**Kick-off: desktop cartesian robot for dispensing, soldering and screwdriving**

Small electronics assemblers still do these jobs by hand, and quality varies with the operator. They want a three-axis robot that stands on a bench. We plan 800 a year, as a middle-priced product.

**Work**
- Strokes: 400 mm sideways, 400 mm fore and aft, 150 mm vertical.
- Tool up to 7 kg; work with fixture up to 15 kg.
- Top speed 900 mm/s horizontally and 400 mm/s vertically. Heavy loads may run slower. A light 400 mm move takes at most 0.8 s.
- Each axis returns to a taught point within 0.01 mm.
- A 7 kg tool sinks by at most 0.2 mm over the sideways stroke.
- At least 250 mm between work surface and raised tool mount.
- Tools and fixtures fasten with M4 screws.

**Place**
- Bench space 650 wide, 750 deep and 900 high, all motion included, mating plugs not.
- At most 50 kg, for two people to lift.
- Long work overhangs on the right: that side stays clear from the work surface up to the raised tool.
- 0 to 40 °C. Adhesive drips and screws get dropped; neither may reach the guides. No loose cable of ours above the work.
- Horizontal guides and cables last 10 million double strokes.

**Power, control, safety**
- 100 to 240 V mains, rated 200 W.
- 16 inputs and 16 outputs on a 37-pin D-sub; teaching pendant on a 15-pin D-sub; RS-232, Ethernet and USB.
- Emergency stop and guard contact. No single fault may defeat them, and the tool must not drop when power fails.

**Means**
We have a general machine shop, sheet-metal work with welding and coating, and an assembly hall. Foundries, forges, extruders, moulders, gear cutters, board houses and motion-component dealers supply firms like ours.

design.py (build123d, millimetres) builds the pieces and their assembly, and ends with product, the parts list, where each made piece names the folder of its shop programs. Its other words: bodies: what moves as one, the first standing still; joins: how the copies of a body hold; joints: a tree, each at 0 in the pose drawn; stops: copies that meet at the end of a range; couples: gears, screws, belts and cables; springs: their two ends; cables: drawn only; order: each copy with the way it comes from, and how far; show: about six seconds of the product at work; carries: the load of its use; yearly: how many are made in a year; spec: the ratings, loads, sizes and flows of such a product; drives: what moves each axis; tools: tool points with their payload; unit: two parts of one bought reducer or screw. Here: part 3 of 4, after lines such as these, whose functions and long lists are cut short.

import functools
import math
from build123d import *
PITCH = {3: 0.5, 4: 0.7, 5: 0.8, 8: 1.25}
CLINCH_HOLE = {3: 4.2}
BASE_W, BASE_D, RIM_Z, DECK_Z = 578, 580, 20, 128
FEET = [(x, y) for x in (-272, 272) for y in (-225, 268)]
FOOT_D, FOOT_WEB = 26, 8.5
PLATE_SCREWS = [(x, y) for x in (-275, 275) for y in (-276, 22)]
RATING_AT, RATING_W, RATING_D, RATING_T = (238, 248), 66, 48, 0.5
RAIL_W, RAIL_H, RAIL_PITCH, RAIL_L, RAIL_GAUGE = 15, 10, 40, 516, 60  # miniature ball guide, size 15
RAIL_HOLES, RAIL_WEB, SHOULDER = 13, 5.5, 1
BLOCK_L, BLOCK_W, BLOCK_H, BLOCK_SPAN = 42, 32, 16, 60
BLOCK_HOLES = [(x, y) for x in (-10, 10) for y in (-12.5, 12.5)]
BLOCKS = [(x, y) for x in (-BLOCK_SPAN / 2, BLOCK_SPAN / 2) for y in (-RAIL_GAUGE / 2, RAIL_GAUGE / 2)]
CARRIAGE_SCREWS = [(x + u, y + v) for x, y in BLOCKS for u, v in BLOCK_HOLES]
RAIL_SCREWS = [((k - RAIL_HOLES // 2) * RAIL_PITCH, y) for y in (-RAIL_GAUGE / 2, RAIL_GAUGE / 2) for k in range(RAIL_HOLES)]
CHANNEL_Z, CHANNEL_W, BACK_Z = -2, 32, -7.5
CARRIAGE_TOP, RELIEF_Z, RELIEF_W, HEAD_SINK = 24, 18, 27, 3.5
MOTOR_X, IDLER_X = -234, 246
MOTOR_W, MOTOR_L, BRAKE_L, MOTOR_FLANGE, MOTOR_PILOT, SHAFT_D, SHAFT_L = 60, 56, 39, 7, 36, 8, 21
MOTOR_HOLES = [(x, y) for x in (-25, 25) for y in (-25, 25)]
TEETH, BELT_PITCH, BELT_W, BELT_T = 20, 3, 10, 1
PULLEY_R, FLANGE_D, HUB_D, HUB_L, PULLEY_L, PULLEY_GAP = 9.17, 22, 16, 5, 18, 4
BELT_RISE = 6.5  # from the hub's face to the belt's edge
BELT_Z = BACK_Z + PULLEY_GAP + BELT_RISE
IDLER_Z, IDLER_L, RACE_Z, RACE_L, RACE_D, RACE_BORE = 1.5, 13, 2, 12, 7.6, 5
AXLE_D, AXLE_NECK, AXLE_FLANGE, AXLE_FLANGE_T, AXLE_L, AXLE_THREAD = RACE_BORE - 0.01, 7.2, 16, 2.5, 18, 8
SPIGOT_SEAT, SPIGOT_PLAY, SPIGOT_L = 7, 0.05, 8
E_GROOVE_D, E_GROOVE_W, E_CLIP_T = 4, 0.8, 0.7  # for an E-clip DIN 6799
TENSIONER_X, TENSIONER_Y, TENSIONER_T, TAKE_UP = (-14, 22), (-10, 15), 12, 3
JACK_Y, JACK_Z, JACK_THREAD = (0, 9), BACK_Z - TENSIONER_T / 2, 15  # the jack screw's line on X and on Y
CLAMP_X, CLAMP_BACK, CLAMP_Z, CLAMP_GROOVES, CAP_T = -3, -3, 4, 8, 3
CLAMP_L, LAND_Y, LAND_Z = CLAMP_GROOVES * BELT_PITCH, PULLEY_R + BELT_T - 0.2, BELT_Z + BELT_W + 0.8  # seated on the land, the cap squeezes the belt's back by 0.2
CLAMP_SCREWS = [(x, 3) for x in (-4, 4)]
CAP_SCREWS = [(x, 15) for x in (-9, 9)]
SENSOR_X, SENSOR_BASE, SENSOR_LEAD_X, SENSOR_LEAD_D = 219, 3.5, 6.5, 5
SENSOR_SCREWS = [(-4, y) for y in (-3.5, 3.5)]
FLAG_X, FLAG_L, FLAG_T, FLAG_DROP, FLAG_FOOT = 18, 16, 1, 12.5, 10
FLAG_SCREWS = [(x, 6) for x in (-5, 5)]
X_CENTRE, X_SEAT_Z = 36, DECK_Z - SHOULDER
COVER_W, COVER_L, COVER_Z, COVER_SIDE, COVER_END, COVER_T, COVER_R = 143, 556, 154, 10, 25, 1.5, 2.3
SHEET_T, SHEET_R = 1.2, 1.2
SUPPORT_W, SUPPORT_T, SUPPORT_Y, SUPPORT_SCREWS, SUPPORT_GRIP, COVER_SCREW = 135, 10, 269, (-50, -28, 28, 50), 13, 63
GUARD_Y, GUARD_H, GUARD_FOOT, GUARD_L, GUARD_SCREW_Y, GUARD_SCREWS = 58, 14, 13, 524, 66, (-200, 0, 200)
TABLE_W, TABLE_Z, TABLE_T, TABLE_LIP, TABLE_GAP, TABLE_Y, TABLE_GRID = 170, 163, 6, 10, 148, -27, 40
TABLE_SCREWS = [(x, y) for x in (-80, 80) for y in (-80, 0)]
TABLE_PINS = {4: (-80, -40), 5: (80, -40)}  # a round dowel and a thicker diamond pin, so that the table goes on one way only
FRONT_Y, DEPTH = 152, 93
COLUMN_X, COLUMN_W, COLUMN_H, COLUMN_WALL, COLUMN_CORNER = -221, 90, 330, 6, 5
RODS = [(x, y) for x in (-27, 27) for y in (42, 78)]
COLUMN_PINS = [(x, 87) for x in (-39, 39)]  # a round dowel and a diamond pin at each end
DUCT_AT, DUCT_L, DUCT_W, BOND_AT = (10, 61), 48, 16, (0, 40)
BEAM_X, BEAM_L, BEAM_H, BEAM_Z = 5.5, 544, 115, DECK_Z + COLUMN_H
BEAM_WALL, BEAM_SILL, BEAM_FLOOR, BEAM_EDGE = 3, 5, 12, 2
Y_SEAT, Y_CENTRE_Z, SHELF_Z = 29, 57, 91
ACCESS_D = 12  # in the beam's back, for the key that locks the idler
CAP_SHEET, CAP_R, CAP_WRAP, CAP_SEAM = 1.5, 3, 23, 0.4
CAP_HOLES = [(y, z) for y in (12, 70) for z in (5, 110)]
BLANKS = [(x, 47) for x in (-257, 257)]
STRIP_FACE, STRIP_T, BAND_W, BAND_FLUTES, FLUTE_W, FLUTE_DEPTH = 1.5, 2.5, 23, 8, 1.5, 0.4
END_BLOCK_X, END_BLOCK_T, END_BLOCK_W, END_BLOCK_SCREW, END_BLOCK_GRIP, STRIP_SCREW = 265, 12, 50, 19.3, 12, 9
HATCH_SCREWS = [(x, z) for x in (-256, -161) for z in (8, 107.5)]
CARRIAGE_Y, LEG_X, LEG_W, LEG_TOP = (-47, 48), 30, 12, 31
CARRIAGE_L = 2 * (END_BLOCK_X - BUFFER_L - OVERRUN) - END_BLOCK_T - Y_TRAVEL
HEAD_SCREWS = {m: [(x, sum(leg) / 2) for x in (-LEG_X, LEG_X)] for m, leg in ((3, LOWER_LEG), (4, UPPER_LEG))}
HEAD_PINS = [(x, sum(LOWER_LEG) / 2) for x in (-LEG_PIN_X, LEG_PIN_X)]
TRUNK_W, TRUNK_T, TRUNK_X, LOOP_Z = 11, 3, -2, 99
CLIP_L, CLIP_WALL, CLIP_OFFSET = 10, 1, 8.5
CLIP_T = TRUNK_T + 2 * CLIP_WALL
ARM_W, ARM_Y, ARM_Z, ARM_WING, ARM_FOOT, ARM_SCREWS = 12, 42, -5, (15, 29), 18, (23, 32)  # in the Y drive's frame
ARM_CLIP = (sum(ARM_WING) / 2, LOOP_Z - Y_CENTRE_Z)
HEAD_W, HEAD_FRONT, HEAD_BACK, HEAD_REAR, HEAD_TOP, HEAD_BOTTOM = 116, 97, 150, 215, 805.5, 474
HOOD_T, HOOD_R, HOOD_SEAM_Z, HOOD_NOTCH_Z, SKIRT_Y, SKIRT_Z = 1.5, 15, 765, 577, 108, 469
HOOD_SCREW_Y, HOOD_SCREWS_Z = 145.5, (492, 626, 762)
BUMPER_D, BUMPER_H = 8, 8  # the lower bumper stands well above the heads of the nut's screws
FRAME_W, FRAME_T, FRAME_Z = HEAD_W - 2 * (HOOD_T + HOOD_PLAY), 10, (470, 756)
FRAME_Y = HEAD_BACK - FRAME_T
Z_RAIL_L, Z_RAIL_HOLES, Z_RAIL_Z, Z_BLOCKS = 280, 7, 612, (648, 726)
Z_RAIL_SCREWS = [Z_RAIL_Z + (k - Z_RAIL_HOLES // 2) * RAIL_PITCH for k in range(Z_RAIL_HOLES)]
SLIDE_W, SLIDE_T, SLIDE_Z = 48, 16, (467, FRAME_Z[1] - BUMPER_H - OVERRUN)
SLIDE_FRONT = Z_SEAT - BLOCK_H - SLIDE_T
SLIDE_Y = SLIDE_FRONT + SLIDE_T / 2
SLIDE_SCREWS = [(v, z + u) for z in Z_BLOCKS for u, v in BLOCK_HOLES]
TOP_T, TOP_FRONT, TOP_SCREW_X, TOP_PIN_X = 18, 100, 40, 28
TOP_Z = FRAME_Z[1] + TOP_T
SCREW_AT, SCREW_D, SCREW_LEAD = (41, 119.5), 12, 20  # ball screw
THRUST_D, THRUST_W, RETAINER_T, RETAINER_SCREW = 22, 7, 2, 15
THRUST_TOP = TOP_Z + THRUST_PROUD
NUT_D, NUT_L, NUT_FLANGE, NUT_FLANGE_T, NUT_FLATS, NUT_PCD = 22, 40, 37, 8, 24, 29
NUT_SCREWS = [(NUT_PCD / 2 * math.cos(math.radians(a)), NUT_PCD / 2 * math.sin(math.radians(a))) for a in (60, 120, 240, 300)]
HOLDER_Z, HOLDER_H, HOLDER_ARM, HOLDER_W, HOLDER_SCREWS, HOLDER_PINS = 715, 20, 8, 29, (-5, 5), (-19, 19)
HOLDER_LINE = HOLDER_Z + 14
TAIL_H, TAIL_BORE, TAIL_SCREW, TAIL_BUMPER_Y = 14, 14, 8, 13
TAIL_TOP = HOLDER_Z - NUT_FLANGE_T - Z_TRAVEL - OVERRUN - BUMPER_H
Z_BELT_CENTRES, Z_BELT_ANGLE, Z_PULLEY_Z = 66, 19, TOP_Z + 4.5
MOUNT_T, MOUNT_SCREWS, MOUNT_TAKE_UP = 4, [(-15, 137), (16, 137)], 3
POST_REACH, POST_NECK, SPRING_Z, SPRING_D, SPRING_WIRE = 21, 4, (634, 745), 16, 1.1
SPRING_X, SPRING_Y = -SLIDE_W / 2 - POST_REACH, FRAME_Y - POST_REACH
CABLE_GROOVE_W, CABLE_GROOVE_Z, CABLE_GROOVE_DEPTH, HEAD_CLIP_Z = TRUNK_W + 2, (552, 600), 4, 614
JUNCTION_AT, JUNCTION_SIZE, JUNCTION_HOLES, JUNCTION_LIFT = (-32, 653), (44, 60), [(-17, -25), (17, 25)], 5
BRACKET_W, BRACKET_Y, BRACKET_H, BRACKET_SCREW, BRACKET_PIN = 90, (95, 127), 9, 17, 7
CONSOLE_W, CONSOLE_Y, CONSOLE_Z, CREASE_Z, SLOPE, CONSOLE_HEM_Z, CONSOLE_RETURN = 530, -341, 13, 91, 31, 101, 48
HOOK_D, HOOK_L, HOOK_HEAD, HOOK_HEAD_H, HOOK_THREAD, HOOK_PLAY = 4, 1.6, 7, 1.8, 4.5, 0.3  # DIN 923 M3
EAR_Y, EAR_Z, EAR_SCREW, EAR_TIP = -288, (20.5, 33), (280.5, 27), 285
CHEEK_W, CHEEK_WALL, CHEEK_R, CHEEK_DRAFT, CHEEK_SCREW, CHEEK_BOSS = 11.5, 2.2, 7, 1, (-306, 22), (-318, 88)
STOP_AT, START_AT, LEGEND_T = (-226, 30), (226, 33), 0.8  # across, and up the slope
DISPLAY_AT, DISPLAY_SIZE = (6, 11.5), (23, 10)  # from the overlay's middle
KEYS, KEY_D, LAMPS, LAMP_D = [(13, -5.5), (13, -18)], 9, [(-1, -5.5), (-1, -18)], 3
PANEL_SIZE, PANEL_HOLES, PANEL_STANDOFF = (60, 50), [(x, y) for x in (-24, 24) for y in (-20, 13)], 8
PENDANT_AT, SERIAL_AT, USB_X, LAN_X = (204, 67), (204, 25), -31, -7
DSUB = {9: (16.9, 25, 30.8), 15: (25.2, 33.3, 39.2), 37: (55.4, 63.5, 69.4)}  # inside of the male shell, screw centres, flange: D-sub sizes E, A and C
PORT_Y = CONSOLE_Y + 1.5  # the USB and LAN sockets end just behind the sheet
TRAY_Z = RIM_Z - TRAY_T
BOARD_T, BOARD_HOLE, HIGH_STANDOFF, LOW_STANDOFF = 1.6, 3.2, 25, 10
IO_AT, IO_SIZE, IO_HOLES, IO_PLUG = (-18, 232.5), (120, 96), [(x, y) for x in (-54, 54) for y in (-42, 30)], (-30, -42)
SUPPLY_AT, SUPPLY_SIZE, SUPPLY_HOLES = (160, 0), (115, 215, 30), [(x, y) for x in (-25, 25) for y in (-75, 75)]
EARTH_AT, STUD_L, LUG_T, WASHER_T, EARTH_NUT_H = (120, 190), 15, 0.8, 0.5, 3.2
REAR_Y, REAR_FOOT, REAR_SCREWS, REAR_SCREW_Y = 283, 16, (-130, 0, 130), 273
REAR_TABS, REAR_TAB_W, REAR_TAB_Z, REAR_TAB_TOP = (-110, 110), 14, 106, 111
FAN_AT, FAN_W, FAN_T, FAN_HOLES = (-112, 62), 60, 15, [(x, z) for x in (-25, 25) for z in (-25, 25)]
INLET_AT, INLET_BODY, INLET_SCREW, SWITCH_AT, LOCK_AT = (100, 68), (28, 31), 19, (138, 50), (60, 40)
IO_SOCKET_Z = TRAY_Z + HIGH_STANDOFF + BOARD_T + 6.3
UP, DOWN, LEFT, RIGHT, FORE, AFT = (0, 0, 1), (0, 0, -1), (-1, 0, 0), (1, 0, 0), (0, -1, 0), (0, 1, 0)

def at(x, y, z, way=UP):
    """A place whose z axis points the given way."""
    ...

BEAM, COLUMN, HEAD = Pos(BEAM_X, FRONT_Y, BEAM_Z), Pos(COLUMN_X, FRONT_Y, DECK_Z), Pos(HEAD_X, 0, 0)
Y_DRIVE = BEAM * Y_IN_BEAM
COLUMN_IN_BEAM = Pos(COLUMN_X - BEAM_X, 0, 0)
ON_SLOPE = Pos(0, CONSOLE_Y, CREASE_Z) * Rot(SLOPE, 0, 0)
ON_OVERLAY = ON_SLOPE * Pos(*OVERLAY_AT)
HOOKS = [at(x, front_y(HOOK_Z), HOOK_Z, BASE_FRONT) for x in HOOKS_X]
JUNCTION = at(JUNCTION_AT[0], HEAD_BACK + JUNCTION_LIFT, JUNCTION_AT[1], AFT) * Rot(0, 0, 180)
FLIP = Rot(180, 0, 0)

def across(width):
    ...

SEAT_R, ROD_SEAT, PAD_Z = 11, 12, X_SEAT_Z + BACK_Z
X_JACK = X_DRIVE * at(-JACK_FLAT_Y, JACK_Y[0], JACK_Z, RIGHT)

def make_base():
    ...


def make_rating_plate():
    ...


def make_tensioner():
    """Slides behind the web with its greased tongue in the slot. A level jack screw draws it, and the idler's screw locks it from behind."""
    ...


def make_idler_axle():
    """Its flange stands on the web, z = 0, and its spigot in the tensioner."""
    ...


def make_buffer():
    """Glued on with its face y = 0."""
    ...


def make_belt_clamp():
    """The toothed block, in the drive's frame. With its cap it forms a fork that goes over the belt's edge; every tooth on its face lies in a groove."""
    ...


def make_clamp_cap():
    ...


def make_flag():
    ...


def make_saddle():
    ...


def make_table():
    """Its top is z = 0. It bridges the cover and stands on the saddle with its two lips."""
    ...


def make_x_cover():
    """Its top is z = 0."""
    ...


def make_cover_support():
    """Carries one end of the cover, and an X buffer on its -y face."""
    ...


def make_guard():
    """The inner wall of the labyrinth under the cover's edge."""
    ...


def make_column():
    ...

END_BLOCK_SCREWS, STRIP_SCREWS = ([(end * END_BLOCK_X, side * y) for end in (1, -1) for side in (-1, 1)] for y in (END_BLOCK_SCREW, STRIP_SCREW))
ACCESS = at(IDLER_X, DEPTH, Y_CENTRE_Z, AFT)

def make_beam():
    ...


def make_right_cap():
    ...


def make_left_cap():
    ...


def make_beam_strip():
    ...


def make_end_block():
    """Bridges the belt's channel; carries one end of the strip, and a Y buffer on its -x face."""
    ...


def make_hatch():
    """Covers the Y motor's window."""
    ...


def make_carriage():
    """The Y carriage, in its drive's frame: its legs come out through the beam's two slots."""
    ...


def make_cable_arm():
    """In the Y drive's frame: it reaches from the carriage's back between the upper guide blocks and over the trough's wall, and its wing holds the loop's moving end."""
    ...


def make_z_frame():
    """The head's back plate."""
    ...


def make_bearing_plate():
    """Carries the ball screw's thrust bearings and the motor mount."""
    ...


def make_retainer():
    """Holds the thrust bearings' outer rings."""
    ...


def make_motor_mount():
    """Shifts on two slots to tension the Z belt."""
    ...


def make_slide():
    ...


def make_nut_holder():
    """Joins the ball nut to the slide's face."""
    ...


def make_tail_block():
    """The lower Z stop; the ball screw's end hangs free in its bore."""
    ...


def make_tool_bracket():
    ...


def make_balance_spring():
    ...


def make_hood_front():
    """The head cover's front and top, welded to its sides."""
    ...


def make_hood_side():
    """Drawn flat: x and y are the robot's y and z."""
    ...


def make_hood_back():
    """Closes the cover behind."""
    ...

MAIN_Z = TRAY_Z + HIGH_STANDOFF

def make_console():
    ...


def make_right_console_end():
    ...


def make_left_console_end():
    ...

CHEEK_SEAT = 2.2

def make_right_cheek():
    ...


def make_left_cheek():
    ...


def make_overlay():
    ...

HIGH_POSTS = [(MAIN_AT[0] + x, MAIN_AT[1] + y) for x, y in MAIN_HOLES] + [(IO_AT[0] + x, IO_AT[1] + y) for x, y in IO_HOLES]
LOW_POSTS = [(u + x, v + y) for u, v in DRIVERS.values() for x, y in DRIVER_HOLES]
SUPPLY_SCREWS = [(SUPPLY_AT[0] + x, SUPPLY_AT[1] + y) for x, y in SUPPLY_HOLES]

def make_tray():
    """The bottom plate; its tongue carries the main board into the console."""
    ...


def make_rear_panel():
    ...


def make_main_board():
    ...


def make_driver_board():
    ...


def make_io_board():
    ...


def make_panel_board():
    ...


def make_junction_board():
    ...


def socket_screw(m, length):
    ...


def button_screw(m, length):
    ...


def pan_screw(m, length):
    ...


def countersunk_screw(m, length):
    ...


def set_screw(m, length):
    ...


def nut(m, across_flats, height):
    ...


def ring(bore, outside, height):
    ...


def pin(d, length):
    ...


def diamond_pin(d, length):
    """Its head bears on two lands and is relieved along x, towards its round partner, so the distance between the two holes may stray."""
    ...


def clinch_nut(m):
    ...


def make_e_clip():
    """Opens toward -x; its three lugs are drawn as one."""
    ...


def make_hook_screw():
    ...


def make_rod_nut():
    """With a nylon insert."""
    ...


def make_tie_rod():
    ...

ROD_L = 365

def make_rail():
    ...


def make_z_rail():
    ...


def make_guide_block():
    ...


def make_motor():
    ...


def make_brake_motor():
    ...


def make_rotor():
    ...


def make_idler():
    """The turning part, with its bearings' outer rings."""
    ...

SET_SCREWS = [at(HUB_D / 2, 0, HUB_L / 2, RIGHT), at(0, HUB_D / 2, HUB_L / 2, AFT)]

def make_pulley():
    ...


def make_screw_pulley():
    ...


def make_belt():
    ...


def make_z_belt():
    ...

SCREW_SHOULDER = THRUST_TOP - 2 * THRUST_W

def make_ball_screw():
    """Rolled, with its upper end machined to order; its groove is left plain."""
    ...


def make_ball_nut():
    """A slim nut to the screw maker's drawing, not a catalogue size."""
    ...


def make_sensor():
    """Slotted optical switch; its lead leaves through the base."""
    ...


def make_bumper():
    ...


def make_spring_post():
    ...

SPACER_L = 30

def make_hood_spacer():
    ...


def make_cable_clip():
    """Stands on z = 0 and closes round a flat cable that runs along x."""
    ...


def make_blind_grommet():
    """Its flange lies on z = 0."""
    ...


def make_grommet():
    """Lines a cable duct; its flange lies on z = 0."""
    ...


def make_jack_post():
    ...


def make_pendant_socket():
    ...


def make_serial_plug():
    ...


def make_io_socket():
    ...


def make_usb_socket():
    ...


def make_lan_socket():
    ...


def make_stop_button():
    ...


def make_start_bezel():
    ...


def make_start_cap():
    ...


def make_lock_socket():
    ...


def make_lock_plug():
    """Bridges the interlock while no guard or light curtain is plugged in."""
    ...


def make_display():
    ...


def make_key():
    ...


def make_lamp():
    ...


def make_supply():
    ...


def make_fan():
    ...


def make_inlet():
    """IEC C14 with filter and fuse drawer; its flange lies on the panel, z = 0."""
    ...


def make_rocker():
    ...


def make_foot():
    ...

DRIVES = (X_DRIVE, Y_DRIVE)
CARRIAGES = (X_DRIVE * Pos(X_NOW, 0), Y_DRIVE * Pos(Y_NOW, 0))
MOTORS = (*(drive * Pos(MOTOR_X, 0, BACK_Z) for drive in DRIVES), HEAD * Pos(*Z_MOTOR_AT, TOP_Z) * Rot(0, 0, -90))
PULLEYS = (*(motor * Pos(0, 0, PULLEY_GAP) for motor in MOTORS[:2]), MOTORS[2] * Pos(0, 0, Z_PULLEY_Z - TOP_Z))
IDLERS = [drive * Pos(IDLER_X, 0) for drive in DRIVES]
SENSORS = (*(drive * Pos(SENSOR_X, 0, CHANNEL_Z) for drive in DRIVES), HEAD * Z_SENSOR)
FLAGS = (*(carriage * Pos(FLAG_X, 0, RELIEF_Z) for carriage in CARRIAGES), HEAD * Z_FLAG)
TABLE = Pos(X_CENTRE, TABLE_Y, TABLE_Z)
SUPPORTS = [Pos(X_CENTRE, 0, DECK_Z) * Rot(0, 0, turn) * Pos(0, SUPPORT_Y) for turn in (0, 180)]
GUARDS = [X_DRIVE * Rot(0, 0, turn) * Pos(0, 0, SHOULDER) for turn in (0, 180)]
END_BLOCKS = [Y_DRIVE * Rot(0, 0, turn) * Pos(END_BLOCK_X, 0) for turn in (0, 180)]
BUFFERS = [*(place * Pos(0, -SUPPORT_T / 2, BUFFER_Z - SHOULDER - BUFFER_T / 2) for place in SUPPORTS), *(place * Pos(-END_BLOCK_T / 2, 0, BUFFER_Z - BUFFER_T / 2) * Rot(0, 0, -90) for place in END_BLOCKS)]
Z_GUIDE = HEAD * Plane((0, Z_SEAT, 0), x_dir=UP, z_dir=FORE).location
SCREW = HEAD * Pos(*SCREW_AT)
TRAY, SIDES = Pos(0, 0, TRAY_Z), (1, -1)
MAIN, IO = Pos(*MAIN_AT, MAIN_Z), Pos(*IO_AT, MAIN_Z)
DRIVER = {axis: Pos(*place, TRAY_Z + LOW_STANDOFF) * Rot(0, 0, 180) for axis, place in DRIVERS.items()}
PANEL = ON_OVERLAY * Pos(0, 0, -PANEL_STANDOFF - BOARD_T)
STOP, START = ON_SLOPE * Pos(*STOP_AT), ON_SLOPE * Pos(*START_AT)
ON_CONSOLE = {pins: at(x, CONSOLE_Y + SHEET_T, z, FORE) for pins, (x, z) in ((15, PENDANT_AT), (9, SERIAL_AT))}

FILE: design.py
CLIPS = (BEAM * at(0, DEPTH - BEAM_WALL, LOOP_Z, FORE), CARRIAGES[1] * Pos(*ARM_CLIP, ARM_Z - SHEET_T) * Rot(0, 180, 0),
         HEAD * Plane((TRUNK_X, HEAD_BACK, HEAD_CLIP_Z), x_dir=DOWN, z_dir=AFT).location)
# the inlet's earth lies under a nut of its own; above it lie the leads to the supply and to the base
UPPER_LUG_Z, BOND = RIM_Z + LUG_T + WASHER_T + EARTH_NUT_H, COLUMN * at(*BOND_AT, PAD_Z - DECK_Z, DOWN)
LUGS = [*(Pos(*EARTH_AT, z) for z in (RIM_Z, UPPER_LUG_Z, UPPER_LUG_Z + LUG_T)), BOND * Pos(0, 0, WASHER_T)]
EARTH_CLAMPS = [lug * Pos(0, 0, LUG_T) for lug in (LUGS[0], LUGS[2])]
POSTS = (HEAD * at(SPRING_X, FRAME_Y, SPRING_Z[1], FORE), HEAD * at(-SLIDE_W / 2, SPRING_Y, SPRING_Z[0], LEFT))


def on_rear(x, z):
    """A place on the rear panel's outer face, upright."""
    return at(x, REAR_Y, z, AFT) * Rot(0, 0, 180)


IO_SOCKET = on_rear(IO_AT[0], IO_SOCKET_Z) * Pos(0, 0, -SHEET_T)

if __name__ == "__main__":
    guide_block, rotor, sensor, flag, bumper = make_guide_block(), make_rotor(), make_sensor(), make_flag(), make_bumper()
    long_rail, motor, motor_pulley, long_belt = make_rail(), make_motor(), make_pulley(), make_belt()
    tensioner, idler, idler_axle, belt_clamp, clamp_cap = make_tensioner(), make_idler(), make_idler_axle(), make_belt_clamp(), make_clamp_cap()
    support, guard, end_block, hood_side, driver_board = make_cover_support(), make_guard(), make_end_block(), make_hood_side(), make_driver_board()
    foot, tie_rod, spring_post, cable_clip, jack_post, key, lamp = make_foot(), make_tie_rod(), make_spring_post(), make_cable_clip(), make_jack_post(), make_key(), make_lamp()
    rod_nut, grommet, buffer, e_clip, hook_screw = make_rod_nut(), make_grommet(), make_buffer(), make_e_clip(), make_hook_screw()
    assembly = Compound(children=[
        Pos() * make_base(),  # Base-1
        Pos(*RATING_AT, DECK_Z) * make_rating_plate(),  # Rating plate-1
        *[Pos(x, y) * foot for x, y in FEET],  # Foot
        *[at(x, y, TRAY_Z - FOOT_WEB, DOWN) * socket_screw(5, 20) for x, y in FEET],  # Foot screw

        *[drive * Pos(0, y) * long_rail for drive in DRIVES for y in across(RAIL_GAUGE)],  # Rail
        Z_GUIDE * Pos(Z_RAIL_Z, 0) * make_z_rail(),  # Z rail-1
        *[drive * Pos(x, y, RAIL_WEB) * socket_screw(3, 10) for drive in DRIVES for x, y in RAIL_SCREWS],  # Rail screw
        *[Z_GUIDE * Pos(z, 0, RAIL_WEB) * socket_screw(3, 10) for z in Z_RAIL_SCREWS],  # Z rail screw
        *[carriage * Pos(x, y) * guide_block for carriage in CARRIAGES for x, y in BLOCKS],  # Guide block
        *[Z_GUIDE * Pos(z, 0) * guide_block for z in Z_BLOCKS],  # Guide block
        *[carriage * Pos(x, y, CARRIAGE_TOP - HEAD_SINK) * socket_screw(3, 8) for carriage in CARRIAGES for x, y in CARRIAGE_SCREWS],  # Block screw
        *[HEAD * at(x, SLIDE_FRONT + SLIDE_T - 4.5, z, FORE) * socket_screw(3, 8) for x, z in SLIDE_SCREWS],  # Block screw
        *[place * motor for place in MOTORS[:2]],  # Motor
        *[place * rotor for place in MOTORS[:2]],  # Rotor
        MOTORS[2] * make_brake_motor(),  # Z motor-1
        MOTORS[2] * rotor,  # Z rotor-1
        *[place * Pos(x, y, -MOTOR_FLANGE) * FLIP * socket_screw(4, 12) for place in MOTORS for x, y in MOTOR_HOLES],  # Motor screw
        *[place * motor_pulley for place in PULLEYS],  # Pulley
        *[place * side * Pos(0, 0, -0.5) * set_screw(3, 4) for place in PULLEYS for side in SET_SCREWS],  # Set screw
        *[drive * Pos(MOTOR_X, 0, BELT_Z) * long_belt for drive in DRIVES],  # Belt
        *[place * Pos(0, 0, BACK_Z) * tensioner for place in IDLERS],  # Tensioner
        *[place * Pos(0, 0, CHANNEL_Z) * idler_axle for place in IDLERS],  # Idler axle
        *[place * Pos(0, 0, IDLER_Z) * idler for place in IDLERS],  # Idler
        *[place * Pos(0, 0, RACE_Z) * ring(RACE_BORE, RACE_D, RACE_L) for place in IDLERS],  # Idler inner ring
        *[place * Pos(0, 0, RACE_Z + RACE_L) * e_clip for place in IDLERS],  # E-clip
        *[place * at(0, 0, BACK_Z - TENSIONER_T, DOWN) * socket_screw(4, 16) for place in IDLERS],  # Idler screw
        X_JACK * button_screw(4, 25),  # X tension screw-1
        Y_DRIVE * at(BEAM_L / 2 + CAP_SHEET, JACK_Y[1], JACK_Z, RIGHT) * button_screw(4, 16),  # Y jack screw-1
        *[carriage * Pos(CLAMP_X, 0) * belt_clamp for carriage in CARRIAGES],  # Belt clamp
        *[carriage * at(CLAMP_X, LAND_Y + CAP_T, 0, FORE) * clamp_cap for carriage in CARRIAGES],  # Clamp cap
        *[carriage * at(CLAMP_X + x, CLAMP_BACK, z, FORE) * socket_screw(3, 16) for carriage in CARRIAGES for x, z in CAP_SCREWS],  # Cap screw

        *[carriage * Pos(CLAMP_X + x, y, CARRIAGE_TOP - HEAD_SINK) * socket_screw(3, 8) for carriage in CARRIAGES for x, y in CLAMP_SCREWS],  # Clamp screw
        *[place * sensor for place in SENSORS],  # Home sensor
        *[place * Pos(x, y, SENSOR_BASE) * button_screw(3, 8) for place in SENSORS for x, y in SENSOR_SCREWS],  # Sensor screw
        *[place * flag for place in FLAGS],  # Flag
        *[place * Pos(x, y, -FLAG_T) * FLIP * button_screw(3, 6) for place in FLAGS for x, y in FLAG_SCREWS],  # Flag screw
        *[place * buffer for place in BUFFERS],  # Buffer
        HEAD * at(0, SLIDE_Y, FRAME_Z[1], DOWN) * bumper,  # Bumper
        SCREW * Pos(0, TAIL_BUMPER_Y, TAIL_TOP) * bumper,  # Bumper

        CARRIAGES[0] * make_saddle(),  # Saddle-1
        TABLE * make_table(),  # Table-1
        *[TABLE * Pos(x, y, -5) * socket_screw(3, 12) for x, y in TABLE_SCREWS],  # Table screw
        TABLE * Pos(*TABLE_PINS[4], -TABLE_LIP - 5.5) * pin(4, 12),  # Dowel
        TABLE * Pos(*TABLE_PINS[5], -TABLE_LIP - 5.5) * diamond_pin(5, 12),  # Key dowel-1
        *[place * guard for place in GUARDS],  # Guard
        *[place * Pos(x, GUARD_SCREW_Y, SHEET_T) * button_screw(3, 6) for place in GUARDS for x in GUARD_SCREWS],  # Guard screw
        *[place * support for place in SUPPORTS],  # Cover support
        *[place * Pos(x, 0, SUPPORT_GRIP) * socket_screw(4, 20) for place in SUPPORTS for x in SUPPORT_SCREWS],  # Support screw
        Pos(X_CENTRE, 0, COVER_Z) * make_x_cover(),  # X cover-1
        *[place * Pos(x, 0, COVER_Z - DECK_Z) * pan_screw(3, 6) for place in SUPPORTS for x in (-COVER_SCREW, COVER_SCREW)],  # Cover screw

        COLUMN * make_column(),  # Column-1
        *[COLUMN * Pos(*COLUMN_PINS[0], z - 6) * pin(4, 12) for z in (0, COLUMN_H)],  # Dowel
        *[COLUMN * at(*COLUMN_PINS[1], z, side) * Pos(0, 0, -6) * diamond_pin(4, 12) for z, side in ((0, DOWN), (COLUMN_H, UP))],  # Diamond pin
        *[COLUMN * Pos(x, y, COLUMN_H + BEAM_FLOOR) * tie_rod for x, y in RODS],  # Tie rod
        *[COLUMN * at(x, y, PAD_Z - DECK_Z, DOWN) * ring(8.4, 16, 1.6) for x, y in RODS],  # Rod washer
        *[COLUMN * at(x, y, PAD_Z - DECK_Z - 1.6, DOWN) * rod_nut for x, y in RODS],  # Rod nut
        *[COLUMN * at(*DUCT_AT, z, side) * grommet for z, side in ((0, UP), (COLUMN_H, DOWN))],  # Grommet
        BEAM * make_beam(),  # Beam-1
        BEAM * make_beam_strip(),  # Beam strip-1
        *[place * end_block for place in END_BLOCKS],  # End block
        *[Y_DRIVE * Pos(x, y, SHOULDER + END_BLOCK_GRIP) * socket_screw(4, 20) for x, y in END_BLOCK_SCREWS],  # End block screw
        *[Y_DRIVE * Pos(x, y, Y_SEAT - STRIP_FACE) * countersunk_screw(3, 8) for x, y in STRIP_SCREWS],  # Strip screw
        BEAM * ACCESS * make_blind_grommet(),  # Blind grommet-1
        BEAM * make_right_cap(),  # Right cap-1
        BEAM * make_left_cap(),  # Left cap-1
        *[BEAM * at(s * (BEAM_L / 2 + CAP_SHEET), y, z, (s, 0, 0)) * button_screw(3, 6) for s in SIDES for y, z in CAP_HOLES],  # End cap screw
        *[BEAM * Pos(x, y, BEAM_H) * button_screw(4, 5) for x, y in BLANKS],  # Blanking screw
        BEAM * at(0, DEPTH + CAP_SHEET, 0, FORE) * make_hatch(),  # Hatch-1
        *[BEAM * at(x, DEPTH + CAP_SHEET, z, AFT) * button_screw(3, 5) for x, z in HATCH_SCREWS],  # Hatch screw
        *[place * cable_clip for place in CLIPS],  # Cable clip
        CLIPS[0] * at(0, CLIP_OFFSET, -BEAM_WALL, DOWN) * button_screw(3, 8),  # Beam clip screw-1
        CLIPS[1] * at(0, CLIP_OFFSET, -SHEET_T, DOWN) * button_screw(3, 6),  # Arm clip screw-1
        CLIPS[2] * at(0, CLIP_OFFSET, 4.5 - FRAME_T, DOWN) * socket_screw(3, 10),  # Head clip screw-1
        CARRIAGES[1] * make_carriage(),  # Carriage-1
        CARRIAGES[1] * make_cable_arm(),  # Cable arm-1
        *[CARRIAGES[1] * at(TRUNK_X, y, BLOCK_H - SHEET_T, DOWN) * button_screw(3, 6) for y in ARM_SCREWS],  # Arm screw

        HEAD * make_z_frame(),  # Z frame-1
        *[CARRIAGES[1] * Pos(x, y, LEG_TOP + FRAME_T - 5) * socket_screw(4, 12) for x, y in HEAD_SCREWS[4]],  # Head screw
        *[CARRIAGES[1] * Pos(x, y, LEG_TOP + FRAME_T - 5) * socket_screw(3, 12) for x, y in HEAD_SCREWS[3]],  # Lower head screw
        CARRIAGES[1] * Pos(*HEAD_PINS[0], LEG_TOP - 5) * pin(3, 10),  # Small dowel
        CARRIAGES[1] * Pos(*HEAD_PINS[1], LEG_TOP - 5) * diamond_pin(3, 10),  # Small diamond pin
        HEAD * make_bearing_plate(),  # Bearing plate-1
        *[HEAD * Pos(s * TOP_SCREW_X, HOOD_SCREW_Y, TOP_Z - 5) * socket_screw(4, 20) for s in SIDES],  # Plate screw
        HEAD * Pos(TOP_PIN_X, HOOD_SCREW_Y, FRAME_Z[1] - 5) * pin(3, 10),  # Small dowel
        HEAD * Pos(-TOP_PIN_X, HOOD_SCREW_Y, FRAME_Z[1] - 5) * diamond_pin(3, 10),  # Small diamond pin
        SCREW * make_ball_screw(),  # Ball screw-1
        SCREW * Pos(0, 0, HOLDER_Z) * make_ball_nut(),  # Ball nut-1
        *[SCREW * at(x, y, HOLDER_Z - NUT_FLANGE_T, DOWN) * socket_screw(3, 16) for x, y in NUT_SCREWS],  # Nut screw
        *[SCREW * Pos(0, 0, SCREW_SHOULDER + k * THRUST_W) * ring(8, 15.2, THRUST_W) for k in (0, 1)],  # Thrust inner ring
        *[SCREW * Pos(0, 0, SCREW_SHOULDER + k * THRUST_W) * ring(15.4, THRUST_D, THRUST_W) for k in (0, 1)],  # Thrust outer ring
        SCREW * Pos(0, 0, THRUST_TOP) * nut(8, 13, 4),  # Lock nut-1
        SCREW * Pos(0, 0, THRUST_TOP) * make_retainer(),  # Retainer-1
        *[SCREW * Pos(0, s * RETAINER_SCREW, THRUST_TOP + RETAINER_T) * button_screw(3, 8) for s in SIDES],  # Retainer screw
        SCREW * Pos(0, 0, Z_PULLEY_Z) * make_screw_pulley(),  # Screw pulley-1
        *[SCREW * Pos(0, 0, Z_PULLEY_Z) * side * Pos(0, 0, -0.5) * set_screw(3, 5) for side in SET_SCREWS],  # Long set screw
        SCREW * Pos(0, 0, Z_PULLEY_Z + BELT_RISE) * Rot(0, 0, 90 + Z_BELT_ANGLE) * make_z_belt(),  # Z belt-1
        HEAD * Pos(0, 0, TOP_Z) * make_motor_mount(),  # Motor mount-1
        *[HEAD * Pos(x, y, TOP_Z + MOUNT_T) * socket_screw(4, 12) for x, y in MOUNT_SCREWS],  # Mount screw
        HEAD * make_tail_block(),  # Tail block-1
        *[HEAD * at(SCREW_AT[0] + s * TAIL_SCREW, HEAD_BACK - 5, TAIL_TOP - TAIL_H / 2, AFT) * socket_screw(4, 12) for s in SIDES],  # Tail screw
        HEAD * make_slide(),  # Slide-1
        HEAD * make_nut_holder(),  # Nut holder-1
        *[HEAD * at(x, SLIDE_FRONT - HOLDER_ARM + 4.5, HOLDER_LINE, FORE) * socket_screw(4, 12) for x in HOLDER_SCREWS],  # Holder screw
        HEAD * at(HOLDER_PINS[1], SLIDE_FRONT + 5, HOLDER_LINE, FORE) * pin(3, 10),  # Small dowel
        HEAD * at(HOLDER_PINS[0], SLIDE_FRONT + 5, HOLDER_LINE, FORE) * diamond_pin(3, 10),  # Small diamond pin
        HEAD * make_tool_bracket(),  # Tool bracket-1
        *[HEAD * at(s * BRACKET_SCREW, SLIDE_Y, SLIDE_Z[0] - BRACKET_H + 5, DOWN) * socket_screw(4, 12) for s in SIDES],  # Bracket screw
        HEAD * at(BRACKET_PIN, SLIDE_Y, SLIDE_Z[0] + 5, DOWN) * pin(3, 10),  # Small dowel
        HEAD * at(-BRACKET_PIN, SLIDE_Y, SLIDE_Z[0] + 5, DOWN) * diamond_pin(3, 10),  # Small diamond pin
        *[place * spring_post for place in POSTS],  # Spring post
        HEAD * Pos(SPRING_X, SPRING_Y, SPRING_Z[0] + POST_NECK / 2) * make_balance_spring(),  # Balance spring-1
        HEAD * JUNCTION * make_junction_board(),  # Junction board-1
        *[HEAD * JUNCTION * Pos(x, y, -JUNCTION_LIFT) * ring(3.2, 6, JUNCTION_LIFT) for x, y in JUNCTION_HOLES],  # Board spacer
        *[HEAD * JUNCTION * Pos(x, y, BOARD_T) * pan_screw(3, 12) for x, y in JUNCTION_HOLES],  # Junction screw
        HEAD * Pos(0, HOOD_SCREW_Y, TOP_Z) * make_hood_spacer(),  # Hood spacer-1
        HEAD * make_hood_front(),  # Hood front-1
        *[HEAD * at(x, 0, 0, RIGHT) * hood_side for x in (HEAD_W / 2 - HOOD_T, -HEAD_W / 2)],  # Hood side
        HEAD * at(0, HEAD_REAR, 0, FORE) * make_hood_back(),  # Hood back-1
        *[HEAD * at(s * HEAD_W / 2, HOOD_SCREW_Y, z, (s, 0, 0)) * button_screw(3, 6) for s in SIDES for z in HOOD_SCREWS_Z],  # Hood screw
        HEAD * Pos(0, HOOD_SCREW_Y, HEAD_TOP) * button_screw(3, 6),  # Hood screw

        Pos() * make_console(),  # Console-1
        Pos() * make_right_console_end(),  # Right console end-1
        Pos() * make_left_console_end(),  # Left console end-1
        Pos(CONSOLE_W / 2, 0) * make_right_cheek(),  # Right cheek-1
        Pos(-CONSOLE_W / 2, 0) * make_left_cheek(),  # Left cheek-1
        *[at(s * (CONSOLE_W / 2 - SHEET_T), *CHEEK_SCREW, (-s, 0, 0)) * clinch_nut(3) for s in SIDES],  # Clinch nut
        *[at(s * (CONSOLE_W / 2 + CHEEK_SEAT), *CHEEK_SCREW, (s, 0, 0)) * pan_screw(3, 6) for s in SIDES],  # Cheek screw
        *[at(s * (CONSOLE_W / 2 - SHEET_T), *CHEEK_BOSS, (-s, 0, 0)) * pan_screw(2.9, 9.5) for s in SIDES],  # Tapping screw
        *[at(s * EAR_SCREW[0], EAR_Y - SHEET_T, EAR_SCREW[1], FORE) * pan_screw(3, 8) for s in SIDES],  # Ear screw
        *[place * hook_screw for place in HOOKS],  # Hook screw
        STOP * ring(16.2, 44, LEGEND_T),  # Stop legend-1
        STOP * Pos(0, 0, LEGEND_T) * make_stop_button(),  # Stop button-1
        STOP * Pos(0, 0, -SHEET_T) * FLIP * nut(16, 19, 4),  # Ring nut
        START * make_start_bezel(),  # Start button-1
        START * make_start_cap(),  # Start cap-1
        START * Pos(0, 0, -SHEET_T) * FLIP * nut(22, 25, 4),  # Start nut-1
        ON_OVERLAY * make_overlay(),  # Overlay-1
        *[ON_OVERLAY * Pos(x, y) * FLIP * ring(3, CLINCH_HOLE[3], PANEL_STANDOFF) for x, y in PANEL_HOLES],  # Panel standoff
        PANEL * make_panel_board(),  # Panel board-1
        *[PANEL * Pos(x, y) * FLIP * pan_screw(3, 6) for x, y in PANEL_HOLES],  # Panel screw
        PANEL * Pos(*DISPLAY_AT, BOARD_T) * make_display(),  # Display-1
        *[PANEL * Pos(x, y, BOARD_T) * key for x, y in KEYS],  # Key
        *[PANEL * Pos(x, y, BOARD_T) * lamp for x, y in LAMPS],  # Lamp
        ON_CONSOLE[15] * make_pendant_socket(),  # Pendant socket-1
        ON_CONSOLE[9] * make_serial_plug(),  # Serial plug-1
        *[place * Pos(s * DSUB[pins][1] / 2, 0, SHEET_T) * jack_post for pins, place in (*ON_CONSOLE.items(), (37, IO_SOCKET)) for s in SIDES],  # Jack post

        TRAY * make_tray(),  # Tray-1
        *[TRAY * at(x, y, 0, DOWN) * pan_screw(4, 10) for x, y in PLATE_SCREWS],  # Tray screw
        *[TRAY * Pos(x, y) * ring(3, CLINCH_HOLE[3], HIGH_STANDOFF) for x, y in HIGH_POSTS],  # High standoff
        *[TRAY * Pos(x, y) * ring(3, CLINCH_HOLE[3], LOW_STANDOFF) for x, y in LOW_POSTS],  # Low standoff
        *[Pos(x, y, TRAY_Z + h + BOARD_T) * pan_screw(3, 6) for h, posts in ((HIGH_STANDOFF, HIGH_POSTS), (LOW_STANDOFF, LOW_POSTS)) for x, y in posts],  # Board screw
        MAIN * make_main_board(),  # Main board-1
        Pos(USB_X, PORT_Y, MAIN_Z + BOARD_T) * make_usb_socket(),  # USB socket-1
        Pos(LAN_X, PORT_Y, MAIN_Z + BOARD_T) * make_lan_socket(),  # LAN socket-1
        *[place * driver_board for place in DRIVER.values()],  # Driver board
        IO * make_io_board(),  # IO board-1
        IO_SOCKET * make_io_socket(),  # IO socket-1
        Pos(*SUPPLY_AT, RIM_Z) * make_supply(),  # Supply-1
        *[TRAY * at(x, y, 0, DOWN) * pan_screw(4, 6) for x, y in SUPPLY_SCREWS],  # Supply screw
        TRAY * Pos(*EARTH_AT) * pin(4, STUD_L),  # Earth stud-1
        *[place * ring(4.3, 8, LUG_T) for place in LUGS],  # Earth lug
        *[place * ring(4.3, 8, WASHER_T) for place in (*EARTH_CLAMPS, BOND)],  # Toothed washer
        *[place * Pos(0, 0, WASHER_T) * nut(4, 7, EARTH_NUT_H) for place in EARTH_CLAMPS],  # Earth nut
        BOND * Pos(0, 0, WASHER_T + LUG_T) * pan_screw(4, 8),  # Earth screw-1
        Pos() * make_rear_panel(),  # Rear panel-1
        *[Pos(x, REAR_SCREW_Y, RIM_Z + SHEET_T) * clinch_nut(3) for x in REAR_SCREWS],  # Clinch nut
        *[TRAY * at(x, REAR_SCREW_Y, 0, DOWN) * pan_screw(3, 6) for x in REAR_SCREWS],  # Rear screw
        *[on_rear(x, REAR_TAB_Z) * button_screw(3, 5) for x in REAR_TABS],  # Tab screw
        on_rear(*FAN_AT) * Pos(0, 0, -SHEET_T - FAN_T) * make_fan(),  # Fan-1
        *[on_rear(*FAN_AT) * Pos(x, z) * pan_screw(4, 10) for x, z in FAN_HOLES],  # Fan screw
        on_rear(*INLET_AT) * make_inlet(),  # Inlet-1
        *[on_rear(*INLET_AT) * Pos(s * INLET_SCREW, 0, -SHEET_T) * FLIP * clinch_nut(3) for s in SIDES],  # Clinch nut
        *[on_rear(*INLET_AT) * Pos(s * INLET_SCREW, 0, 3) * pan_screw(3, 8) for s in SIDES],  # Inlet screw
        on_rear(*SWITCH_AT) * Rot(0, 0, 90) * make_rocker(),  # Power switch-1
        on_rear(*LOCK_AT) * make_lock_socket(),  # Interlock socket-1
        on_rear(*LOCK_AT) * make_lock_plug(),  # Interlock plug-1
        on_rear(*LOCK_AT) * Pos(0, 0, -SHEET_T) * FLIP * nut(16, 19, 4),  # Ring nut
    ])


# ================================================================ the product
def copies(name, first, last=None):
    """Names of copies first to last; with one number, of all up to it."""
    first, last = (1, first) if last is None else (first, last)
    return [f"{name}-{k}" for k in range(first, last + 1)]


def of_axis(name, axis, count=1):
    """The copies that belong to axis 0 (X), 1 (Y) or 2 (Z)."""
    return copies(name, axis * count + 1, (axis + 1) * count)


def point(place, x=0, y=0, z=0):
    return [round(v, 2) for v in (place * Pos(x, y, z)).position]


def way(place, x, y, z):
    return [round(v, 4) + 0 for v in (place * Pos(x, y, z)).position - place.position]


def made(name, material, finish, **more):
    return {name: {"folder": name.lower().replace(" ", "_"), "material": material, "finish": finish, **more}}


def bought(name, what, finish=None, grams=None, **more):
    return {name: {"bought": what, **({"finish": finish} if finish else {}), **({"grams": grams} if grams else {}), **more}}


def thread(male, d, start, end, pitch=None):
    return {"male": male, "d": d, "pitch": pitch or PITCH[d], "from": list(start), "to": list(end)}


def put(names, side=UP, travel=40):
    return {"put": [names] if isinstance(names, str) else names, "from": list(side), "travel": travel}


def each(names, side=UP, travel=40):
    return [put(name, side, travel) for name in names]


def group(name, steps, side=UP, travel=60, path=None):
    return [{"group": name, "steps": steps}, {"put": ["@" + name], "path": path} if path else put("@" + name, side, travel)]


def first(*names):
    return {"put": list(names)}


def cable(d, finish, corners, body="frame", moving=None):
    """A cable through corners, bent at three diameters or more; from the corner numbered moving on, it rides on the head."""
    spots = [Vector(*c[:3]) for c in corners]
    ways = [(b - a).normalized() for a, b in zip(spots, spots[1:])]
    through = [(0, spots[0], ways[0])]
    for k, (spot, before, after) in enumerate(zip(spots[1:], ways, ways[1:]), 1):
        radius = corners[k][3] if len(corners[k]) > 3 else 3.2 * d
        reach = radius * math.tan(math.radians(before.get_angle(after)) / 2)
        through += [(k, spot - before * reach, before), (k, spot + after * reach, after)]
    through.append((len(spots) - 1, spots[-1], ways[-1]))
    apart = [b for a, b in zip([None] + through, through) if a is None or (b[1] - a[1]).length > 0.5]
    return {"d": d, "finish": finish, "through": [["head" if moving is not None and k >= moving else body, [round(v, 2) for v in p], [round(v, 3) + 0 for v in w]] for k, p, w in apart]}


def pair(colours, corners, apart=RIGHT, body="frame"):
    """Two wires at a plug's pitch; apart: how they lie where they start."""
    shifts = [apart, *[(1, 0, 1)] * (len(corners) - 2), RIGHT]
    return [cable(1.8, colour + " rubber", [tuple(v + side * s for v, s in zip(corner, shift)) for corner, shift in zip(corners, shifts)], body) for colour, side in zip(colours, (-1.25, 1.25))]


def arch(start, end, z):
    """Up from one plug, across at height z, and down to another."""
    return [start, (*start[:2], z), (*end[:2], z), end]


def plug(board, place):
    return point(board, *place, BOARD_T)


WHITE, BLUE, BRONZE, SILVER = "#ececee paint", "#41525f paint", "#8c8b7d anodised aluminium", "anodised aluminium"
PLATE, EXTRUSION, SHEET, STEEL = "aluminium 6061-T6", "aluminium 6063-T6", "aluminium 5052-H32", "steel DC01"
STEPPER = "five-phase stepper motor with ten leads, 60 mm frame, 1.15 N m, 24 V 2.4 A"
BRAKE_STEPPER = STEPPER + ", with 0.8 N m power-off brake"
BALL_SCREW = "ball screw 12 x 20 with flanged nut and machined end"
THRUST_BEARING = "angular contact ball bearing 708, 8 x 22 x 7"
TOOTHED_IDLER = "toothed idler pulley S3M, 20 teeth, for a 10 mm belt, with two ball bearings of bore 5"
START_SWITCH = "flush push button 22 mm, green, 1 NO, 24 V"

PIECES = [
    made("Base", "aluminium A356", WHITE), made("Rating plate", SHEET, SILVER), made("Tray", STEEL, "zinc steel"), made("Rear panel", STEEL, "zinc steel"),
    made("Tensioner", PLATE, SILVER), made("Idler axle", "stainless steel 303", "stainless steel", threads=[thread(False, 4, (0, 0, -SPIGOT_L), (0, 0, AXLE_THREAD - SPIGOT_L))]),
    made("Belt clamp", PLATE, SILVER), made("Clamp cap", STEEL, "zinc steel"), made("Flag", STEEL, "blackened steel"), made("Buffer", "rubber NBR", "black rubber"),
    made("Saddle", EXTRUSION, SILVER), made("Table", PLATE, "#8e8f98 anodised aluminium"), made("X cover", "structural steel S355", WHITE), made("Cover support", PLATE, SILVER), made("Guard", STEEL, WHITE),
    made("Column", EXTRUSION, BRONZE), made("Beam", EXTRUSION, BRONZE, threads=[thread(False, 8, point(COLUMN_IN_BEAM, *p), point(COLUMN_IN_BEAM, *p, BEAM_FLOOR)) for p in RODS]),
    made("Beam strip", EXTRUSION, "#96958a anodised aluminium"), made("End block", PLATE, "black anodised aluminium"),
    made("Right cap", SHEET, BRONZE), made("Left cap", SHEET, BRONZE), made("Hatch", SHEET, BRONZE), made("Carriage", PLATE, "black anodised aluminium"), made("Cable arm", STEEL, "blackened steel"),
    made("Z frame", PLATE, SILVER), made("Bearing plate", PLATE, SILVER), made("Retainer", STEEL, "zinc steel"), made("Motor mount", "mild steel S235", "zinc steel"),
    made("Slide", PLATE, SILVER), made("Nut holder", PLATE, SILVER), made("Tail block", PLATE, SILVER), made("Tool bracket", PLATE, SILVER),
    made("Balance spring", "stainless steel 304", "stainless steel"), made("Hood front", SHEET, WHITE), made("Hood side", SHEET, WHITE), made("Hood back", SHEET, WHITE),
    made("Console", STEEL, BLUE), made("Right console end", STEEL, BLUE), made("Left console end", STEEL, BLUE),
    made("Right cheek", "ABS", "#ececee plastic"), made("Left cheek", "ABS", "#ececee plastic"), made("Overlay", "PET", "#cfd6dc plastic"),
    *[made(name + " board", "FR4", "green plastic") for name in ("Main", "Driver", "IO", "Panel", "Junction")],

    bought("Rail", f"linear guide rail MGN15, {RAIL_L} long", "blackened steel", 546), bought("Z rail", f"linear guide rail MGN15, {Z_RAIL_L} long", "blackened steel", 297),
    bought("Guide block", "linear guide ball block MGN15C with wipers", "steel", 59, threads=[thread(False, 3, (x, y, BLOCK_H), (x, y, BLOCK_H - 4.5)) for x, y in BLOCK_HOLES]),
    bought("Motor", STEPPER, "black paint", 560), bought("Rotor", STEPPER, "steel", 160), bought("Z motor", BRAKE_STEPPER, "black paint", 940), bought("Z rotor", BRAKE_STEPPER, "steel", 160),
    *[bought(name, f"timing pulley S3M, 20 teeth, for a 10 mm belt, bore {bore}", "aluminium", 10, material="aluminium",
             threads=[thread(False, 3, point(side), point(side, z=(bore - HUB_D) / 2)) for side in SET_SCREWS]) for name, bore in (("Pulley", SHAFT_D), ("Screw pulley", 6))],
    *[bought(name, f"timing belt S3M, {2 * centres + TEETH * BELT_PITCH} long, 10 wide, glass cord", "black rubber", grams, material="rubber")
      for name, centres, grams in (("Belt", IDLER_X - MOTOR_X, 22), ("Z belt", Z_BELT_CENTRES, 4))],
    bought("Ball screw", BALL_SCREW, "steel", 200, threads=[thread(True, 8, (0, 0, Z_PULLEY_Z), (0, 0, TOP_Z - 2), 1)]), bought("Ball nut", BALL_SCREW, "steel", 110),
    bought("Idler", TOOTHED_IDLER, "aluminium", 10, material="aluminium"), bought("Idler inner ring", TOOTHED_IDLER, "steel", 2),
    bought("Thrust inner ring", THRUST_BEARING, "steel", 5), bought("Thrust outer ring", THRUST_BEARING, "steel", 7),
    bought("Home sensor", "slotted optical sensor, 24 V, NPN, with lead", "black plastic", 10),
    bought("Bumper", f"urethane bumper {BUMPER_D} x {BUMPER_H}, 90 Shore A, with M3 stud", "black rubber", 1, threads=[thread(True, 3, (0, 0, 0), (0, 0, -6))]),
    bought("Spring post", "tension spring post M4, hexagon 7", "steel", 7, threads=[thread(True, 4, (0, 0, 0), (0, 0, -5))]),
    bought("Hood spacer", "hexagon spacer M3 x 30, male and female", "brass", 6, threads=[thread(True, 3, (0, 0, 0), (0, 0, -6)), thread(False, 3, (0, 0, SPACER_L), (0, 0, SPACER_L - 8))]),
    *[bought(name, f"diamond dowel pin {size}, hardened and ground, round shank m6 as ISO 8734", "steel", grams)
      for name, size, grams in (("Small diamond pin", "3 x 10", 0.5), ("Diamond pin", "4 x 12", 1), ("Key dowel", "5 x 12", 1.5))],
    bought("Board spacer", "nylon spacer 3.2 x 6 x 5", "white plastic", 0.1, material="PA6"),
    bought("Cable clip", f"clamp for flat cable {TRUNK_W} x {TRUNK_T}, with M3 insert", "black plastic", 1, threads=[thread(False, 3, (0, CLIP_OFFSET, 0), (0, CLIP_OFFSET, CLIP_T))]),
    bought("Hook screw", f"slotted shoulder screw DIN 923 M3 x {HOOK_L}", "steel", 1, threads=[thread(True, 3, (0, 0, 0), (0, 0, -HOOK_THREAD))]),
    bought("Foot", "rubber machine foot 26 x 18 with steel washer", "black rubber", 14),
    bought("Stop button", "emergency stop button 16 mm, red mushroom 29, 2 NC, 24 V", "#c8202c plastic", 25, threads=[thread(True, 16, (0, 0, 0), (0, 0, -12), 1)]),
    bought("Stop legend", "yellow legend disc 44 for a 16 mm stop button", "#e6d21e plastic", 1),
    bought("Ring nut", "panel nut M16 x 1", "steel", 3, threads=[thread(False, 16, (0, 0, 0), (0, 0, 4), 1)]),
    bought("Start button", START_SWITCH, "#d8dade plastic", 20, threads=[thread(True, 22, (0, 0, 0), (0, 0, -12), 1)]), bought("Start cap", START_SWITCH, "#6fc07c plastic", 2),
    bought("Start nut", "panel nut M22 x 1", "steel", 4, threads=[thread(False, 22, (0, 0, 0), (0, 0, 4), 1)]),
    bought("Display", "three-digit seven-segment LED display, 7 mm, red", "#2c0c0c plastic", 2), bought("Key", "tactile switch 6 x 6 with round cap", "white plastic", 0.6),
    bought("Lamp", "3 mm LED on a spacer", "#2c3438 plastic", 0.2),
    *[bought(name, what, "steel", grams, threads=[thread(False, 3, (x, 0, 0), (x, 0, -6)) for x in across(DSUB[pins][1])])
      for name, what, pins, grams in (("Pendant socket", "D-sub socket, 15 pins", 15, 10), ("Serial plug", "D-sub plug, 9 pins", 9, 7), ("IO socket", "D-sub socket, 37 pins, right-angle", 37, 25))],
    bought("Jack post", "D-sub jack screw M3, hexagon 4.75", "steel", 1, threads=[thread(True, 3, (0, 0, 0), (0, 0, -6))]),
    bought("USB socket", "USB type A socket, right-angle", "#3a3a3c plastic", 2), bought("LAN socket", "RJ45 socket with magnetics, right-angle", "#2a2a2c plastic", 6),
    bought("Supply", "enclosed power supply 100-240 V in, 24 V 8.8 A 200 W out", "aluminium", 660, threads=[thread(False, 4, (x, y, 0), (x, y, 5)) for x, y in SUPPLY_HOLES]),
    bought("Fan", "fan 60 x 60 x 15, 24 V 2 W, with M4 inserts", "black plastic", 45, threads=[thread(False, 4, (x, y, 0), (x, y, FAN_T)) for x, y in FAN_HOLES]),
    bought("Inlet", "IEC C14 mains inlet with filter and 3.15 A fuse, 250 V", "black plastic", 60), bought("Power switch", "SWITCH rocker"),
    bought("Interlock socket", "round panel socket 16 mm, 4 pins", "steel", 14, threads=[thread(True, 16, (0, 0, 0), (0, 0, -10), 1), thread(True, 16, (0, 0, 8), (0, 0, 2), 1)]),
    bought("Interlock plug", "bridging plug for a round 16 mm socket", "steel", 10, threads=[thread(False, 16, (0, 0, 2.5), (0, 0, 8), 1)]),

    bought("Grommet", f"oval cable grommet for a {DUCT_L} x {DUCT_W} slot", "black rubber", 3, material="rubber"),
    bought("Blind grommet", f"blind grommet for a {ACCESS_D} mm hole", "black rubber", 0.5, material="rubber"),
    bought("Earth lug", "crimp ring terminal M4", "tin", 0.25, material="copper"), bought("Toothed washer", "toothed lock washer DIN 6797 A4.3", "zinc steel", 0.13),
]
STANDARD = {
    "ISO4762 M3x8": ["Block screw", "Clamp screw"], "ISO4762 M3x10": ["Rail screw", "Z rail screw", "Head clip screw"], "ISO4762 M3x12": ["Table screw", "Lower head screw"],
    "ISO4762 M3x16": ["Cap screw", "Nut screw"], "ISO4762 M4x20": ["Support screw", "End block screw", "Plate screw"], "ISO4762 M4x16": ["Idler screw"],
    "ISO4762 M4x12": ["Motor screw", "Head screw", "Mount screw", "Tail screw", "Holder screw", "Bracket screw"], "ISO4762 M5x20": ["Foot screw"],
    "ISO7380 M3x5": ["Hatch screw", "Tab screw"], "ISO7380 M3x6": ["Flag screw", "Guard screw", "End cap screw", "Hood screw", "Arm screw", "Arm clip screw"], "ISO7380 M3x8": ["Retainer screw", "Beam clip screw", "Sensor screw"],
    "ISO7380 M4x5": ["Blanking screw"], "ISO7380 M4x16": ["Y jack screw"], "ISO7380 M4x25": ["X tension screw"], "ISO10642 M3x8": ["Strip screw"], f"DIN6799 {E_GROOVE_D}": ["E-clip"],
    "ISO7045 M3x6": ["Cover screw", "Cheek screw", "Panel screw", "Board screw", "Rear screw"], "ISO7045 M3x8": ["Ear screw", "Inlet screw"], "ISO7045 M3x12": ["Junction screw"],
    "ISO7045 M4x6": ["Supply screw"], "ISO7045 M4x10": ["Tray screw", "Fan screw"], "TAPPING 2.9x9.5": ["Tapping screw"], "ISO4026 M3x4": ["Set screw"], "ISO4026 M3x5": ["Long set screw"],
    "ISO2338 4x12": ["Dowel"], "ISO2338 3x10": ["Small dowel"], f"ROD M8x{ROD_L}": ["Tie rod"], "ISO7089 M8": ["Rod washer"], "ISO7040 M8": ["Rod nut"], "ISO4035 M8x1": ["Lock nut"],
    "CLINCH M3": ["Clinch nut"], f"STUD M4x{STUD_L}": ["Earth stud"], "ISO7045 M4x8": ["Earth screw"], "ISO4032 M4": ["Earth nut"],
    f"STANDOFF M3x{PANEL_STANDOFF}": ["Panel standoff"], f"STANDOFF M3x{LOW_STANDOFF}": ["Low standoff"], f"STANDOFF M3x{HIGH_STANDOFF}": ["High standoff"],
}
# These clamp thin sheet and stretch too little to stay tight by themselves, so they are bought with a locking patch on the thread
PATCHED = ("Guard screw", "Cover screw", "End cap screw", "Hatch screw", "Hood screw", "Flag screw", "Arm screw", "Retainer screw", "Tab screw", "Tray screw", "Supply screw", "Rear screw")
BRIGHT = ("Hood screw", "End cap screw", "Blanking screw", "Y jack screw", "Hatch screw", "Beam clip screw", "Guard screw", "Table screw")


def carried(axis):
    """What rides on the X or Y carriage."""
    return [name for piece, count in (("Guide block", 4), ("Block screw", 16), ("Belt clamp", 1), ("Clamp cap", 1), ("Cap screw", 2), ("Clamp screw", 2), ("Flag", 1), ("Flag screw", 2))
            for name in of_axis(piece, axis, count)]


def small_pins(*pairs):
    """The dowel and the diamond pin of the head's pairs: 1 in the carriage, 2 in the Z frame, 3 and 4 in the slide."""
    return [f"{name}-{k}" for k in pairs for name in ("Small dowel", "Small diamond pin")]


def motor_steps(axis):
    case, shaft = (f"Motor-{axis + 1}", f"Rotor-{axis + 1}") if axis < 2 else ("Z motor-1", "Z rotor-1")
    return [first(case, shaft), put(f"Pulley-{axis + 1}", way(MOTORS[axis], *UP), 25),
            *[put(name, way(PULLEYS[axis] * side, *UP), 10) for name, side in zip(of_axis("Set screw", axis, 2), SET_SCREWS)]]


def drive_steps(axis, carriage, tensioner_path):
    """Builds the X or Y drive on its web; its belt is still slack."""
    k, tag = axis + 1, "XY"[axis]
    out, back, along, side, other = (way(DRIVES[axis], *w) for w in (UP, DOWN, RIGHT, AFT, FORE))
    blocks, rails, screws = of_axis("Guide block", axis, 4), of_axis("Rail", axis, 2), of_axis("Block screw", axis, 16)
    # the blocks of the first rail are pushed against the datum rib and tightened; the others then find their places on their own rail
    datum_screws, other_screws = (put([name for n, name in enumerate(screws) if n // 4 % 2 == row], out) for row in (0, 1))
    fitted = [first(carriage), put(f"Flag-{k}", back), put(of_axis("Flag screw", axis, 2), back)]
    arm = [*group("cable arm", [first("Cable arm-1"), put("Cable clip-2", back, 15), put("Arm clip screw-1", out, 12)], back), put(copies("Arm screw", 2), back)]
    slid_on = [put(blocks[1], along, 400), *group("Y carriage", [*fitted, *arm, put(blocks[::2], back), datum_screws], along, 400), put(blocks[3], along, 400), other_screws]
    lowered = [put(blocks[:2], along, 400), put(blocks[2:], along, 400), *group("X carriage", [*fitted, put(["Dowel-1", "Key dowel-1"], out)], out), datum_screws, other_screws]
    # the clamp goes over the belt's edge in the open, and its cap is tightened there, above the rails; the carriage then comes over it
    fork = [first(f"Belt clamp-{k}"), put(f"Clamp cap-{k}", side), put(of_axis("Cap screw", axis, 2), other, 20)]
    beside_carriage = [[-CARRIAGE_L * v for v in along], [40 * v for v in out]] if axis else None
    belt_steps = [
        put(f"Home sensor-{k}", out), put(of_axis("Sensor screw", axis, 2), out), {"put": [f"Tensioner-{k}"], "path": tensioner_path},
        *group(tag + " idler", [first(f"Idler axle-{k}"), put([f"Idler-{k}", f"Idler inner ring-{k}"], out, 20), put(f"E-clip-{k}", along, 15)], out),
        {"put": [f"Belt-{k}"], "in_place": "threaded"}, *group(tag + " clamp", fork, out, path=beside_carriage),
    ]
    return [
        {"put": rails, "path": [[2 * v for v in out], [600 * v for v in along]]} if axis else put(rails, out), put(of_axis("Rail screw", axis, 26), out),
        *group(tag + " motor", motor_steps(axis), back, 120), put(of_axis("Motor screw", axis, 4), back, 70),
        *(slid_on + belt_steps if axis else belt_steps + lowered), put(of_axis("Clamp screw", axis, 2), out),
    ]


NORMAL, BEHIND = way(ON_SLOPE, *UP), way(ON_SLOPE, *DOWN)
